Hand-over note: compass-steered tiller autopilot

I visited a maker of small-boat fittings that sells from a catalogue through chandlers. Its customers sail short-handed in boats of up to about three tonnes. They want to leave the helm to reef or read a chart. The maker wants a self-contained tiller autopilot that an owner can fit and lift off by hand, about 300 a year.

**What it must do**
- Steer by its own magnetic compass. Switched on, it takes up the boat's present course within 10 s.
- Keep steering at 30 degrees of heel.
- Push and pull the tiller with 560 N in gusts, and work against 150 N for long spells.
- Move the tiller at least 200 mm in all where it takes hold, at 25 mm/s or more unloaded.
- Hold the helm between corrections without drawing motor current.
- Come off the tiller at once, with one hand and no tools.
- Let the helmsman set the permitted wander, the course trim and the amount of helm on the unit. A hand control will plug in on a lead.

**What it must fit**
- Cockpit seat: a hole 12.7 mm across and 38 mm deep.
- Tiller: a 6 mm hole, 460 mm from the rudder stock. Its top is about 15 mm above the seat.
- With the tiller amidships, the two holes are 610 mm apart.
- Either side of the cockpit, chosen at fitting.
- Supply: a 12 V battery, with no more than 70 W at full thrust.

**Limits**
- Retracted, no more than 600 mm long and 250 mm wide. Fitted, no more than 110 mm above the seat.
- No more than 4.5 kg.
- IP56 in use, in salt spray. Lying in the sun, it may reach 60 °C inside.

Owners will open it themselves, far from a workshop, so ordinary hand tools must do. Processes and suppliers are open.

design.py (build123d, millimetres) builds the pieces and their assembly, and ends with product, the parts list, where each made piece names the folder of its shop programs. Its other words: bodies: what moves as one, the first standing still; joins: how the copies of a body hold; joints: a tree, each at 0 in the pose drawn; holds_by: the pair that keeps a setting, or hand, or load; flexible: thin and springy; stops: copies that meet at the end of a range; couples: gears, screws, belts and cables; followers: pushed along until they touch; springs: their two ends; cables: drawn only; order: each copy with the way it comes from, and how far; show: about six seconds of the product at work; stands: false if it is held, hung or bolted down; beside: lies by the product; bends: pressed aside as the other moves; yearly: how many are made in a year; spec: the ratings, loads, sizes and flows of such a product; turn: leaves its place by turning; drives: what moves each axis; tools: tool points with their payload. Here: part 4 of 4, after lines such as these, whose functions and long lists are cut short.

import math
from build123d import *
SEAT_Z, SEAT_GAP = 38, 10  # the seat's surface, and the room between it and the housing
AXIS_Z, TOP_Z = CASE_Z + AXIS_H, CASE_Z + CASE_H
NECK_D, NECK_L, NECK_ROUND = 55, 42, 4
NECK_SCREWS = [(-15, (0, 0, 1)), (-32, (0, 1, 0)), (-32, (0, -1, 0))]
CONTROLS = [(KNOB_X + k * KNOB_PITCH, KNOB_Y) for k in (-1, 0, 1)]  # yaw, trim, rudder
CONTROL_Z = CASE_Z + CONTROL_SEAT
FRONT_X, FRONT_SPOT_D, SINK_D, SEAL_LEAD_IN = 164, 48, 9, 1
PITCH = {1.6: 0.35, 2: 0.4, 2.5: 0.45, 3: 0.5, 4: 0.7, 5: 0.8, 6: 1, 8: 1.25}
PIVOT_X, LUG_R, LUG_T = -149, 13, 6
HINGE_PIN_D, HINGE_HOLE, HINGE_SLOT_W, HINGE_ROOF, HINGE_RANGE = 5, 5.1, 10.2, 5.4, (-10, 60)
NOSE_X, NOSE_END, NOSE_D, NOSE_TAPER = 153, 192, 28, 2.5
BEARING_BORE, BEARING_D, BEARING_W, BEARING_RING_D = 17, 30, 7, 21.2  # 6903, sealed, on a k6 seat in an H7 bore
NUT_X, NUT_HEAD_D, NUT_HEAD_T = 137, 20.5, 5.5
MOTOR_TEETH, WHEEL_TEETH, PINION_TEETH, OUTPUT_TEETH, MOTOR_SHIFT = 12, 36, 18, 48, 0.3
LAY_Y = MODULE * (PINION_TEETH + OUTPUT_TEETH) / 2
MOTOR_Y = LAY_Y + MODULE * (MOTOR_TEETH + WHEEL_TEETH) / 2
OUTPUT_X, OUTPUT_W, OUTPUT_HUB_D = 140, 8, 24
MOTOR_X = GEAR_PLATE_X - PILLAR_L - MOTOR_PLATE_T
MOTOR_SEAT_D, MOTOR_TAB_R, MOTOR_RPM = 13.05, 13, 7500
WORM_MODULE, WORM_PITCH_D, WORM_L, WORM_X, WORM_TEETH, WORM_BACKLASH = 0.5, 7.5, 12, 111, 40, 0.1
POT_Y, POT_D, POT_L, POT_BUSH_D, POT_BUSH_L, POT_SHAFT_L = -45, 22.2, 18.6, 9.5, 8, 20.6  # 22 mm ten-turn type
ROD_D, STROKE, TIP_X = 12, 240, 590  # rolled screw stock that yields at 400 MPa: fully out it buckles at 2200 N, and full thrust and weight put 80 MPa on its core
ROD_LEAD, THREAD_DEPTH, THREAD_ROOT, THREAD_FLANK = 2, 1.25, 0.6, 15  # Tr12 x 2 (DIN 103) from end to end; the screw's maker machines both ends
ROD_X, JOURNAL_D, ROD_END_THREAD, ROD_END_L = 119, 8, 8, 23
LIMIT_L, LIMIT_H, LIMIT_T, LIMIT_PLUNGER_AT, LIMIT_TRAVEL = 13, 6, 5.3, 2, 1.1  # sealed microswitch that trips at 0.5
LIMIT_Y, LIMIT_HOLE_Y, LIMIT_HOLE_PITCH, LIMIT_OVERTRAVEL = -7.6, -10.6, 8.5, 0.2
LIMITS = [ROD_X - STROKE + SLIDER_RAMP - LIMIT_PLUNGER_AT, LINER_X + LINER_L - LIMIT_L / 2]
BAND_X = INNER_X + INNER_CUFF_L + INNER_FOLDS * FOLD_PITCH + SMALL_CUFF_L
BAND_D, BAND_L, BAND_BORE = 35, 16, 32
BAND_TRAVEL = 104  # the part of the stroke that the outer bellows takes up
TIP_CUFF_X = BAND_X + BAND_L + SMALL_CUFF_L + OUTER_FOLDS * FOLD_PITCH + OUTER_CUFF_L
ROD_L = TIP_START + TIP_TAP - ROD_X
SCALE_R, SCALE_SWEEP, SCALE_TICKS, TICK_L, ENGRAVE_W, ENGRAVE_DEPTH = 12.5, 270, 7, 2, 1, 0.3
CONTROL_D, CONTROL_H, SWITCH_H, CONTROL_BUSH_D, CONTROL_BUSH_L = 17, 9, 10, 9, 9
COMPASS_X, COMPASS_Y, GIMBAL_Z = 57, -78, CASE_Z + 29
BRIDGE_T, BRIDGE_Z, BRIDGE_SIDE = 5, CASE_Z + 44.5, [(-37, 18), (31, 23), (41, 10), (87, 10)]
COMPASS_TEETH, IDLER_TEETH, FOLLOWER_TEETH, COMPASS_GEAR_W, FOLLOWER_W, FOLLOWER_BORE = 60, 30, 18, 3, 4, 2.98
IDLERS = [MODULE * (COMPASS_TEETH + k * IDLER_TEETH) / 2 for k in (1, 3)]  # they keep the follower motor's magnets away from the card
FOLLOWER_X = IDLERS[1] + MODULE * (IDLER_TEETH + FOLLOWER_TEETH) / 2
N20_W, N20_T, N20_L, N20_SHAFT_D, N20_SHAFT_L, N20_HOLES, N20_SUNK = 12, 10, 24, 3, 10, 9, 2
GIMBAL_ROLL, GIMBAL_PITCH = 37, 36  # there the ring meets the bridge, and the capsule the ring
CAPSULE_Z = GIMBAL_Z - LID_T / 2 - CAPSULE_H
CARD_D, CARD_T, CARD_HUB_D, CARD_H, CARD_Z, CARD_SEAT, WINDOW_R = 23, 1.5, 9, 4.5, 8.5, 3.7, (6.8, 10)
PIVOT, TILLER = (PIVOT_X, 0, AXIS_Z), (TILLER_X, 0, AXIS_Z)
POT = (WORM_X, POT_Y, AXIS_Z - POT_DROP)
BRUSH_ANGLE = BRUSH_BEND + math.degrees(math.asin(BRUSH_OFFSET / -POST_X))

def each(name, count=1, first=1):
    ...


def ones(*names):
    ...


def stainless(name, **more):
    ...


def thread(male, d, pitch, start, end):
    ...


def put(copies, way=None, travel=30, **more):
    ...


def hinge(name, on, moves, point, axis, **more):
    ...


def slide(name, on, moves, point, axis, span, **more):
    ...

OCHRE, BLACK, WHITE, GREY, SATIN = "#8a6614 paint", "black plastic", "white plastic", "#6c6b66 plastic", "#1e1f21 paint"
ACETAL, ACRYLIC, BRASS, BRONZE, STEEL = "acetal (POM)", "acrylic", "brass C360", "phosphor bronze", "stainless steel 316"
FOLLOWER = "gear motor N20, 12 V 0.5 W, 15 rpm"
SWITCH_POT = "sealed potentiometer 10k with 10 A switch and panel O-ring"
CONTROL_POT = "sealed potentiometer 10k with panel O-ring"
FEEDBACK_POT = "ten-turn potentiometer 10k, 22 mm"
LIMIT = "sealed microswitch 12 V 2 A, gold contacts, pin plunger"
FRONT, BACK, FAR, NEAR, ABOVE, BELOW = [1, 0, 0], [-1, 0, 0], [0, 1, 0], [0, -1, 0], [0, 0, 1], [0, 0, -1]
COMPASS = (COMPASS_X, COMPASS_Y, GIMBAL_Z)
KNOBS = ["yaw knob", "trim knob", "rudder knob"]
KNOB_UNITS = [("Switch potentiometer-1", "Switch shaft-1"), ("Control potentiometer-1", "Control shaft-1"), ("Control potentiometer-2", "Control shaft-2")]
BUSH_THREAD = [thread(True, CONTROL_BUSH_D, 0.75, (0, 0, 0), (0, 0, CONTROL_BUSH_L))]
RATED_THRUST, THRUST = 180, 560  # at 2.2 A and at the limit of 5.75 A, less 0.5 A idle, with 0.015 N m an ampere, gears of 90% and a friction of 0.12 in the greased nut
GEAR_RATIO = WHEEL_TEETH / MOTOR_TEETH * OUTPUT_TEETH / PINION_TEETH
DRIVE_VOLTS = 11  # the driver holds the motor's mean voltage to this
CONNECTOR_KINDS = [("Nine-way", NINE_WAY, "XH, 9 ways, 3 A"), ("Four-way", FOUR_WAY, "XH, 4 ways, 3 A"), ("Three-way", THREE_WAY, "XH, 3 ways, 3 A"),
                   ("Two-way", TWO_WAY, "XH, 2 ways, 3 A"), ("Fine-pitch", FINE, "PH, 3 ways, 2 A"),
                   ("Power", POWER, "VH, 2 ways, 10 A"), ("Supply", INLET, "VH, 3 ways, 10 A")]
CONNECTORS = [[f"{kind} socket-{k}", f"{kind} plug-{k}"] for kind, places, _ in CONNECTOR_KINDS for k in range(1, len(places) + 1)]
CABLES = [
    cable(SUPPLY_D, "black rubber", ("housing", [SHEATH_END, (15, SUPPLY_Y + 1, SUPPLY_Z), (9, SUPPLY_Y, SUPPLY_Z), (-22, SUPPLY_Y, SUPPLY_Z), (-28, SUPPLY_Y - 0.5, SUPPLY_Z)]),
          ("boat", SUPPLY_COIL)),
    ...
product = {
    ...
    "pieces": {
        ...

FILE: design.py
        "Follower motor": {"bought": FOLLOWER, "finish": "zinc steel", "grams": 10,
                           "threads": [thread(False, 1.6, PITCH[1.6], (0, v, 0), (0, v, -2.5)) for v in (-N20_HOLES / 2, N20_HOLES / 2)]},
        "Follower shaft": {"bought": FOLLOWER, "finish": "steel", "grams": 1},
        "Switch potentiometer": {"bought": SWITCH_POT, "finish": "zinc steel", "grams": 16, "threads": BUSH_THREAD},
        "Switch shaft": {"bought": SWITCH_POT, "finish": "brass", "grams": 5},
        "Control potentiometer": {"bought": CONTROL_POT, "finish": "zinc steel", "grams": 10, "threads": BUSH_THREAD},
        "Control shaft": {"bought": CONTROL_POT, "finish": "brass", "grams": 5},
        "Control nut": stainless("panel nut M9 x 0.75", threads=[thread(False, CONTROL_BUSH_D, 0.75, (0, 0, 0), (0, 0, 2))]),
        "Feedback potentiometer": {"bought": FEEDBACK_POT, "finish": "blue plastic", "grams": 15,
                                   "threads": [thread(True, POT_BUSH_D, 0.8, (0, 0, 0), (0, 0, POT_BUSH_L))]},
        "Feedback shaft": {"bought": FEEDBACK_POT, "finish": "brass", "grams": 6},
        "Feedback nut": stainless("panel nut 3/8-32", threads=[thread(False, POT_BUSH_D, 0.8, (0, 0, 0), (0, 0, 2.3))]),
        "Limit switch": {"bought": LIMIT, "material": "PBT-GF30", "finish": BLACK, "grams": 1},
        "Limit plunger": {"bought": LIMIT, "material": ACETAL, "finish": "red plastic"},
        "Compass lamp": {"bought": "light-emitting diode, 3 mm, red, 20 mA, leads cropped", "finish": "red plastic"},
        "Photoresistor": {"bought": "photoresistor 5 mm, 5k at 100 lux, sealed can", "finish": "zinc steel", "grams": 0.5},
        **{f"{kind} {half}": {"bought": f"connector JST {series}", "material": "PA6", "finish": WHITE}
           for half in ("socket", "plug") for kind, _, series in CONNECTOR_KINDS},
        "Pivot jewel": {"bought": "sapphire vee jewel 2.5 x 1.5", "material": "glass", "finish": "clear", "grams": 0.03},
        "Wire sleeve": {"bought": "silicone sleeving 2.4 x 0.45", "material": "silicone", "finish": "white rubber"},
        "Limit sleeve": {"bought": "silicone sleeving 3 x 0.5", "material": "silicone", "finish": "white rubber"},
        "Card magnet": {"bought": "alnico bar magnet 10 x 3 x 2", "finish": "steel", "grams": 0.4},
    },
    "bodies": {
        "boat": ones("Boat socket", "Remote plug"),
        "mount": ones("Mounting pin", "Hinge bush"),
        "housing": ones("Housing", "Cover", "Gasket", "Cable gland", "Remote gland", "Vent", "Panel", "Switch potentiometer", "Tail tube", "Tail fitting", "Nose dowel",
                        "Knuckle", "Lug washer", "Hinge pin", "Nose", "Nose seal", "Collar", "Nose cap", "Rod wiper", "Guide bush", "Gear plate",
                        "Gear pin", "Motor plate", "Motor", "Feedback bracket", "Feedback potentiometer", "Feedback nut", "Liner", "Compass bridge",
                        "Brush post", "Follower motor", "Circuit board", "Collar clamp", "Thermal cut-out", "Motor tie", "Limit sleeve")
                   + each("Cover spacer", 8) + each("Idler stud", 2) + each("Tail seal", 2) + each("Bracket dowel", 2)
                   + each("Cover screw", 8) + each("Control potentiometer", 2) + each("Control nut", 3) + each("Neck screw", 3) + each("Tail screw", 3)
                   + each("Bearing outer ring", 2) + each("Plate screw", 4) + each("Pillar", 4) + each("Pillar screw", 4) + each("Motor screw", 2)
                   + each("Bracket screw", 2) + each("Limit switch", 2) + each("Bridge screw", 4) + each("Brush", 3) + each("Follower screw", 2)
                   + each("Switch screw", 4) + each("Standoff", 4) + each("Board screw", 4) + ["Buffer-2"] + [copy for pair in CONNECTORS for copy in pair],
        "rod": ones("Rod", "Slider", "Slider pin", "Buffer", "Lock nut", "End cap", "Breather disc", "Spring plunger", "Large cuff clamp", "Outer bellows"),
        "band": ones("Band support", "Band", "Inner bellows") + each("Small cuff clamp", 2),
        "tiller pin": ones("Tiller pin"),
        "nut": ones("Drive nut", "Thread wiper", "Key", "Output gear") + each("Bearing inner ring", 2) + each("Circlip", 2),
        "intermediate gear": ones("Intermediate pinion", "Intermediate wheel"),
        "rotor": ones("Motor shaft", "Motor pinion"),
        "worm": ones("Feedback spindle", "Feedback worm"),
        "feedback": ones("Feedback shaft", "Worm wheel", "Wheel screw"),
        "inner limit": ["Limit plunger-1"],
        "outer limit": ["Limit plunger-2"],
        **{name: [unit[1], f"Knob-{k}", f"Knob screw-{k}"] for k, (name, unit) in enumerate(zip(KNOBS, KNOB_UNITS), 1)},
        "compass": ones("Compass spindle", "Wire sleeve", "Compass gear", "Yoke") + each("Slip ring", 3),
        "first idler": ["Idler-1"],
        "second idler": ["Idler-2"],
        "follower": ones("Follower shaft", "Follower pinion"),
        "gimbal": ones("Gimbal ring") + each("Outer gimbal pin", 2) + each("Inner gimbal pin", 2),
        "capsule": ones("Capsule", "Capsule lid", "Photoresistor", "Fill plug", "Compass lamp", "Pivot needle"),
        "card": ones("Compass card", "Pivot jewel") + each("Card magnet", 2),
    },
    "joins": [
        ["Panel-1", "Housing-1", "glue"], ["Tail tube-1", "Housing-1", "glue"], ["Buffer-2", "Tail fitting-1", "glue"],
        # The screws that pass a wall are set in a sealant that lets them out again; all other screws in metal, and the nose cap, take threadlocker
        *[[screw, "Housing-1", "glue"] for screw in each("Neck screw", 3) + each("Plate screw", 4)],
        *[[screw, "Tail fitting-1", "glue"] for screw in each("Tail screw", 2)],
        ["Hinge pin-1", "Knuckle-1", "glue"],  # the epoxy also keeps water from between the two metals
        ["Hinge bush-1", "Mounting pin-1", "press"], ["Breather disc-1", "End cap-1", "press"],
        ["Nose dowel-1", "Gear plate-1", "press"], *[[pin, "Motor plate-1", "press"] for pin in each("Bracket dowel", 2)],
        ["Guide bush-1", "Nose cap-1", "press"], ["Gear pin-1", "Gear plate-1", "press"],
        *[[ring, "Drive nut-1", "press"] for ring in each("Bearing inner ring", 2)],
        *[[clip, "Drive nut-1", "snap"] for clip in each("Circlip", 2)],
        ["Intermediate wheel-1", "Intermediate pinion-1", "press"], ["Motor pinion-1", "Motor shaft-1", "press"],
        ["Feedback worm-1", "Feedback spindle-1", "press"], ["Slider pin-1", "Rod-1", "press"], ["Band-1", "Band support-1", "press"],
        # The outer bellows is listed with the rod; its small cuff is tied to the band support by the second small clamp and moves with it
        ["Small cuff clamp-1", "Inner bellows-1", "clamp"], ["Large cuff clamp-1", "Outer bellows-1", "clamp"],
        ["Collar clamp-1", "Collar-1", "clamp"], ["Motor tie-1", "Motor-1", "clamp"], ["Motor tie-1", "Thermal cut-out-1", "clamp"],
        ["Limit sleeve-1", "Liner-1", "snap"],
        ["Inner bellows-1", "Band support-1", "press"], ["Outer bellows-1", "End cap-1", "press"],
        ["Compass gear-1", "Compass spindle-1", "press"], ["Yoke-1", "Compass spindle-1", "solder"],
        ["Wire sleeve-1", "Compass spindle-1", "press"], *[[ring, "Compass gear-1", "glue"] for ring in each("Slip ring", 3)],  # their wires are potted in the hub's groove
        *[[post, "Compass bridge-1", "glue"] for post in ones("Brush post") + each("Idler stud", 2)], *[[wire, "Brush post-1", "glue"] for wire in each("Brush", 3)],
        ["Follower pinion-1", "Follower shaft-1", "press"],
        *[[pin, "Gimbal ring-1", "press"] for pin in each("Outer gimbal pin", 2) + each("Inner gimbal pin", 2)],
        ["Capsule lid-1", "Capsule-1", "glue"], ["Photoresistor-1", "Capsule lid-1", "glue"], ["Compass lamp-1", "Capsule-1", "glue"],
        ["Pivot needle-1", "Capsule-1", "glue"], *[[part, "Compass card-1", "glue"] for part in ones("Pivot jewel") + each("Card magnet", 2)],
        *[[socket, "Circuit board-1", "solder"] for socket, _ in CONNECTORS],
    ],
    "joints": [
        hinge("swivel", "boat", "mount", (PIVOT_X, 0, SEAT_Z), ABOVE, range=[-45, 45], lifts_off=True),  # the pin turns all round; the leads allow this much
        hinge("tail hinge", "mount", "housing", PIVOT, NEAR, range=list(HINGE_RANGE), holds_by="load", lifted=True),
        slide("rod", "housing", "rod", (NOSE_END, 0, AXIS_Z), FRONT, [-STROKE, 0], after={"band": BAND_TRAVEL}, holds_by=["Drive nut-1", "Rod-1"]),
        slide("band", "rod", "band", (BAND_X, 0, AXIS_Z), FRONT, [0, BAND_TRAVEL], holds_by=["Outer bellows-1", "Band support-1"]),
        {"name": "tiller", "type": "ball", "on": "rod", "moves": "tiller pin", "at": list(TILLER), "axis": ABOVE,
         "range": {"tilt": [-6, 6], "lean": [-6, 6], "turn": [-180, 180]}, "holds_by": "load"},
        hinge("nut", "housing", "nut", (NOSE_X + BEARING_W, 0, AXIS_Z), FRONT),
        hinge("intermediate gear", "housing", "intermediate gear", (OUTPUT_X, LAY_Y, AXIS_Z), FRONT),
        hinge("rotor", "housing", "rotor", (MOTOR_X, MOTOR_Y, AXIS_Z), FRONT),
        hinge("worm", "housing", "worm", (OUTPUT_X, -LAY_Y, AXIS_Z), FRONT),
        hinge("feedback", "housing", "feedback", POT, NEAR),
        slide("inner limit", "housing", "inner limit", (LIMITS[0] + LIMIT_PLUNGER_AT, LIMIT_Y, AXIS_Z), FAR, [-LIMIT_TRAVEL - LIMIT_OVERTRAVEL, 0]),
        slide("outer limit", "housing", "outer limit", (LIMITS[1] + LIMIT_PLUNGER_AT, LIMIT_Y, AXIS_Z), FAR, [-LIMIT_OVERTRAVEL, LIMIT_TRAVEL]),
        *[hinge(name, "housing", name, (x, y, CONTROL_Z), ABOVE, range=[-SCALE_SWEEP / 2, SCALE_SWEEP / 2], holds_by=list(unit))
          for name, unit, (x, y) in zip(KNOBS, KNOB_UNITS, CONTROLS)],
        hinge("compass", "housing", "compass", (COMPASS_X, COMPASS_Y, BRIDGE_Z), ABOVE),
        *[hinge(name, "housing", name, (COMPASS_X + u, COMPASS_Y, BRIDGE_Z), ABOVE) for name, u in zip(("first idler", "second idler"), IDLERS)],
        hinge("follower", "housing", "follower", (COMPASS_X + FOLLOWER_X, COMPASS_Y, BRIDGE_Z), ABOVE),
        hinge("gimbal roll", "compass", "gimbal", COMPASS, FRONT, range=[-GIMBAL_ROLL, GIMBAL_ROLL], holds_by="load"),
        hinge("gimbal pitch", "gimbal", "capsule", COMPASS, FAR, range=[-GIMBAL_PITCH, GIMBAL_PITCH], holds_by="load"),
        hinge("card", "capsule", "card", (COMPASS_X, COMPASS_Y, CAPSULE_Z + CARD_Z), ABOVE, holds_by="load"),
    ],
    "stops": [{"joint": "tail hinge", "at": angle, "between": ["Mounting pin-1", "Knuckle-1"]} for angle in HINGE_RANGE]
             + [{"joint": "band", "at": BAND_TRAVEL, "between": ["Lock nut-1", "Band support-1"]}],
    "couples": [
        {"follows": "nut", "drive": "rod", "ratio": -360 / ROD_LEAD, "between": ["Drive nut-1", "Rod-1"]},
        {"follows": "intermediate gear", "drive": "nut", "ratio": -OUTPUT_TEETH / PINION_TEETH, "between": ["Intermediate pinion-1", "Output gear-1"]},
        {"follows": "rotor", "drive": "intermediate gear", "ratio": -WHEEL_TEETH / MOTOR_TEETH, "between": ["Motor pinion-1", "Intermediate wheel-1"]},
        {"follows": "worm", "drive": "nut", "ratio": -OUTPUT_TEETH / PINION_TEETH, "between": ["Feedback spindle-1", "Output gear-1"]},
        {"follows": "feedback", "drive": "worm", "ratio": 1 / WORM_TEETH, "between": ["Worm wheel-1", "Feedback worm-1"]},
        {"follows": "first idler", "drive": "compass", "ratio": -COMPASS_TEETH / IDLER_TEETH, "between": ["Idler-1", "Compass gear-1"]},
        {"follows": "second idler", "drive": "first idler", "ratio": -1, "between": ["Idler-2", "Idler-1"]},
        {"follows": "follower", "drive": "second idler", "ratio": -IDLER_TEETH / FOLLOWER_TEETH, "between": ["Follower pinion-1", "Idler-2"]},
    ],
    "followers": [{"joint": name, "between": [f"Limit plunger-{k}", "Slider-1"], "toward": 1} for k, name in enumerate(("inner limit", "outer limit"), 1)],
    "bends": [[wire, ring] for wire, ring in zip(each("Brush", 3), each("Slip ring", 3))],
    "springs": [  # the bellows, which stretch and fold; the inner one is listed from the collar that it is clamped on in use
        {"copy": "Inner bellows-1", "from": ["housing", [FRONT_X, 0, AXIS_Z]], "to": ["band", [BAND_X, 0, AXIS_Z]]},
        {"copy": "Outer bellows-1", "from": ["band", [BAND_X + BAND_L, 0, AXIS_Z]], "to": ["rod", [TIP_CUFF_X, 0, AXIS_Z]]},
    ],
    "drives": [
        {"joint": "rod", "by": ["Motor-1", "Motor shaft-1"], "rated": RATED_THRUST, "peak": THRUST, "speed": math.floor(MOTOR_RPM * DRIVE_VOLTS / 12 / 60 / GEAR_RATIO * ROD_LEAD)},
        {"joint": "compass", "by": ["Follower motor-1", "Follower shaft-1"], "rated": 0.1, "peak": 0.3, "speed": 27},
    ],
    "tools": [{"on": "End cap-1", "at": list(TILLER), "payload_kg": 0}],  # it lifts nothing: its payload is the thrust under "loads"
    "cables": CABLES,
    "order": [
        {"group": "nut", "steps": [
            put("Drive nut-1"), put(["Bearing inner ring-2", "Bearing outer ring-2"], BACK, 40), put(["Bearing inner ring-1", "Bearing outer ring-1"], BACK),
            put("Circlip-2", BACK, 20), put("Thread wiper-1", FRONT, 6)]},
        {"group": "intermediate gear", "steps": [put("Intermediate pinion-1"), put("Intermediate wheel-1", BACK, 12)]},
        {"group": "worm", "steps": [put("Feedback spindle-1"), put("Feedback worm-1", BACK, 14)]},
        {"group": "motor", "steps": [
            put("Motor plate-1"), put(each("Bracket dowel", 2), BACK, 8), put(["Motor-1", "Motor shaft-1"], BACK), put(each("Motor screw", 2), FRONT, 12),
            put("Motor pinion-1", FRONT, 12), put("Thermal cut-out-1", NEAR, 10), put("Motor tie-1", in_place="tied")]},
        {"group": "gear plate", "steps": [put("Gear plate-1"), put("Nose dowel-1", FRONT, 12), put("Gear pin-1", BACK, 12)]},
        {"group": "gearbox", "steps": [
            put("Nose-1"), put("Nose seal-1", FRONT, 40), put("@nut", BACK), put("Key-1", ABOVE, 5), put("@gear plate", BACK),
            put("Output gear-1", BACK, 20), put("Circlip-1", BACK, 6), put("@intermediate gear", BACK), put("@worm", BACK),
            put(each("Pillar", 4), BACK, 10), put("@motor", BACK, 45), put(each("Pillar screw", 4), BACK, 35), put("Feedback bracket-1", BACK, 10),
            put(each("Bracket screw", 2), BACK, 10), put(["Feedback potentiometer-1", "Feedback shaft-1"], NEAR), put("Feedback nut-1", FAR, 22),
            put("Worm wheel-1", FAR, 14), put("Wheel screw-1", BELOW, 10)]},
        {"group": "nose cap", "steps": [put("Nose cap-1"), put("Rod wiper-1", BACK, 20), put("Guide bush-1", BACK, 20)]},
        {"group": "liner", "steps": [put("Liner-1"), *[put([f"Limit switch-{k}", f"Limit plunger-{k}"], ABOVE, 15) for k in (1, 2)],
                                     put(each("Switch screw", 4), ABOVE, 15), put("Limit sleeve-1", NEAR, 6)]},
        {"group": "rod", "steps": [put("Rod-1"), put("Buffer-1", BACK, 20), put("Slider-1", BACK, 20), put("Slider pin-1", BELOW, 15)]},
        {"group": "end cap", "steps": [put("End cap-1"), put("Breather disc-1", BACK, 10)]},
        {"group": "mounting pin", "steps": [put("Mounting pin-1"), put("Hinge bush-1", FAR, 12)]},
        {"group": "knuckle", "steps": [put("Knuckle-1"), put("@mounting pin", BELOW, 20), put("Hinge pin-1", FAR, 45)]},
        {"group": "tail", "steps": [
            put("Tail fitting-1"), *[put(seal, FRONT, 40) for seal in each("Tail seal", 2)], put("Buffer-2", FRONT, 50), put("@knuckle", BELOW, 40),
            put("Lug washer-1", ABOVE, 5), put("Tail screw-3", ABOVE, 15)]},
        {"group": "card", "steps": [put("Compass card-1"), put("Pivot jewel-1", BELOW, 5), put(each("Card magnet", 2), BELOW, 5)]},
        {"group": "capsule", "steps": [
            put("Capsule-1"), put("Compass lamp-1", BELOW, 8), put("Pivot needle-1", ABOVE, 16), put("@card", ABOVE, 12), put("Capsule lid-1", ABOVE, 5),
            put("Photoresistor-1", ABOVE, 10), put("Fill plug-1", ABOVE, 8), put("Gimbal ring-1", ABOVE, 10),
            put("Inner gimbal pin-1", NEAR, 12), put("Inner gimbal pin-2", FAR, 12)]},
        {"group": "gimbal", "steps": [
            put("Yoke-1"), put("Compass spindle-1", ABOVE, 5), put("Wire sleeve-1", ABOVE),
            put("@capsule", BELOW, 15), put("Outer gimbal pin-1", BACK, 10), put("Outer gimbal pin-2", FRONT, 10)]},
        {"group": "compass gear", "steps": [put("Compass gear-1"), *[put(ring, ABOVE, 14) for ring in each("Slip ring", 3)]]},
        {"group": "brushes", "steps": [
            put("Brush post-1"), put(each("Brush", 3), [math.cos(math.radians(BRUSH_ANGLE)), math.sin(math.radians(BRUSH_ANGLE)), 0], 10)]},
        {"group": "compass", "steps": [
            put("Compass bridge-1"), put(["Follower motor-1", "Follower shaft-1"], BELOW, 15), put(each("Follower screw", 2), ABOVE, 10),
            put("Follower pinion-1", ABOVE, 8), put("@gimbal", BELOW), put("@compass gear", ABOVE, 20), put("@brushes", ABOVE, 15),
            *[put(wheel, ABOVE, 8) for wheel in each("Idler", 2)], put(each("Idler stud", 2), ABOVE, 12)]},
        {"group": "board", "steps": [put("Circuit board-1"), *[put(pair, BELOW, 10) for pair in CONNECTORS]]},
        {"group": "band", "steps": [
            put("Band support-1"), put("Band-1", FRONT, 35), put("Inner bellows-1", BACK, 20), put("Outer bellows-1", FRONT, 20),
            put(each("Small cuff clamp", 2), in_place="tied")]},
        put("Housing-1"), put(ones("Cable gland", "Remote gland", "Vent"), BACK, 12), put("Panel-1", ABOVE, 20),
        *[put(list(unit), BELOW, 90) for unit in KNOB_UNITS[1:]], put(each("Control nut", 2, 2), ABOVE, 15),
        put("@gearbox", path=[[-37, 0, 0], [0, 0, -70]]), put(each("Plate screw", 4), FRONT, 20),
        put(list(KNOB_UNITS[0]), BELOW, 90), put("Control nut-1", ABOVE, 15),
        *[step for k in (1, 2, 3) for step in (put(f"Knob-{k}", ABOVE, 15), put(f"Knob screw-{k}", FRONT, 8))],
        put("Collar-1", FRONT, 35), put("@nose cap", FRONT, 15), put("@rod", BACK, ROD_X + ROD_L + NECK_L + 5, lead=ROD_LEAD, at=[NUT_X, 0, AXIS_Z]),
        put("@liner", BACK, 180), put("Tail tube-1", BACK, 130), *[put(f"Neck screw-{k}", list(way), 12) for k, (_, way) in enumerate(NECK_SCREWS, 1)],
        put("@tail", BACK, 50), put("Tail screw-1", ABOVE, 12), put("Tail screw-2", BELOW, 12),
        put("@compass", BELOW, 70), put(each("Bridge screw", 4), BELOW, 55),
        put(each("Standoff", 4), BELOW, 65), put("@board", BELOW), put(each("Board screw", 4), BELOW),
        put("@band", FRONT, 350), put("Lock nut-1", FRONT), put("@end cap", FRONT), put(ones("Large cuff clamp", "Collar clamp"), in_place="tied"),
        put("Tiller pin-1", BELOW, 25), put("Spring plunger-1", FAR, 20),
        put("Gasket-1", BELOW, 10), put(each("Cover spacer", 8), BELOW, 10), put("Cover-1", BELOW, 10), put(each("Cover screw", 8), BELOW, 16),
        put("Boat socket-1", BELOW, 60), put("Remote plug-1", ABOVE, 10),
    ],
    "show": [
        {"move": {"tail hinge": 20, "gimbal pitch": 20, "swivel": -10, "yaw knob": 90}, "seconds": 0.8},
        {"move": {"tail hinge": 0, "gimbal pitch": 0, "swivel": 0, "compass": 200, "card": -200, "rod": -STROKE / 2, "band": BAND_TRAVEL / 2, "rudder knob": -60}, "seconds": 1.6},
        {"move": {"rod": -STROKE, "band": BAND_TRAVEL, "swivel": 2, "tiller.turn": 15, "trim knob": -120, "compass": 230, "card": -225}, "seconds": 1.4},
        {"move": {"rod": 0, "band": 0, "swivel": 1, "tiller.turn": -15, "trim knob": 0, "card": -200}, "seconds": 2.4},
    ],
    "stands": False,  # the seat holds its socket and the tiller its pin
    "beside": ones("Remote plug"),
    "spec": {
        "grams": 4000,
        "volts": 12, "watts": 70,
        "ip": 56,  # in use, with the inner bellows clamped on its collar
        "loads": [{"on": "End cap-1", "newtons": THRUST, "way": way, "at": list(TILLER)} for way in (BACK, FRONT)],
    },
}
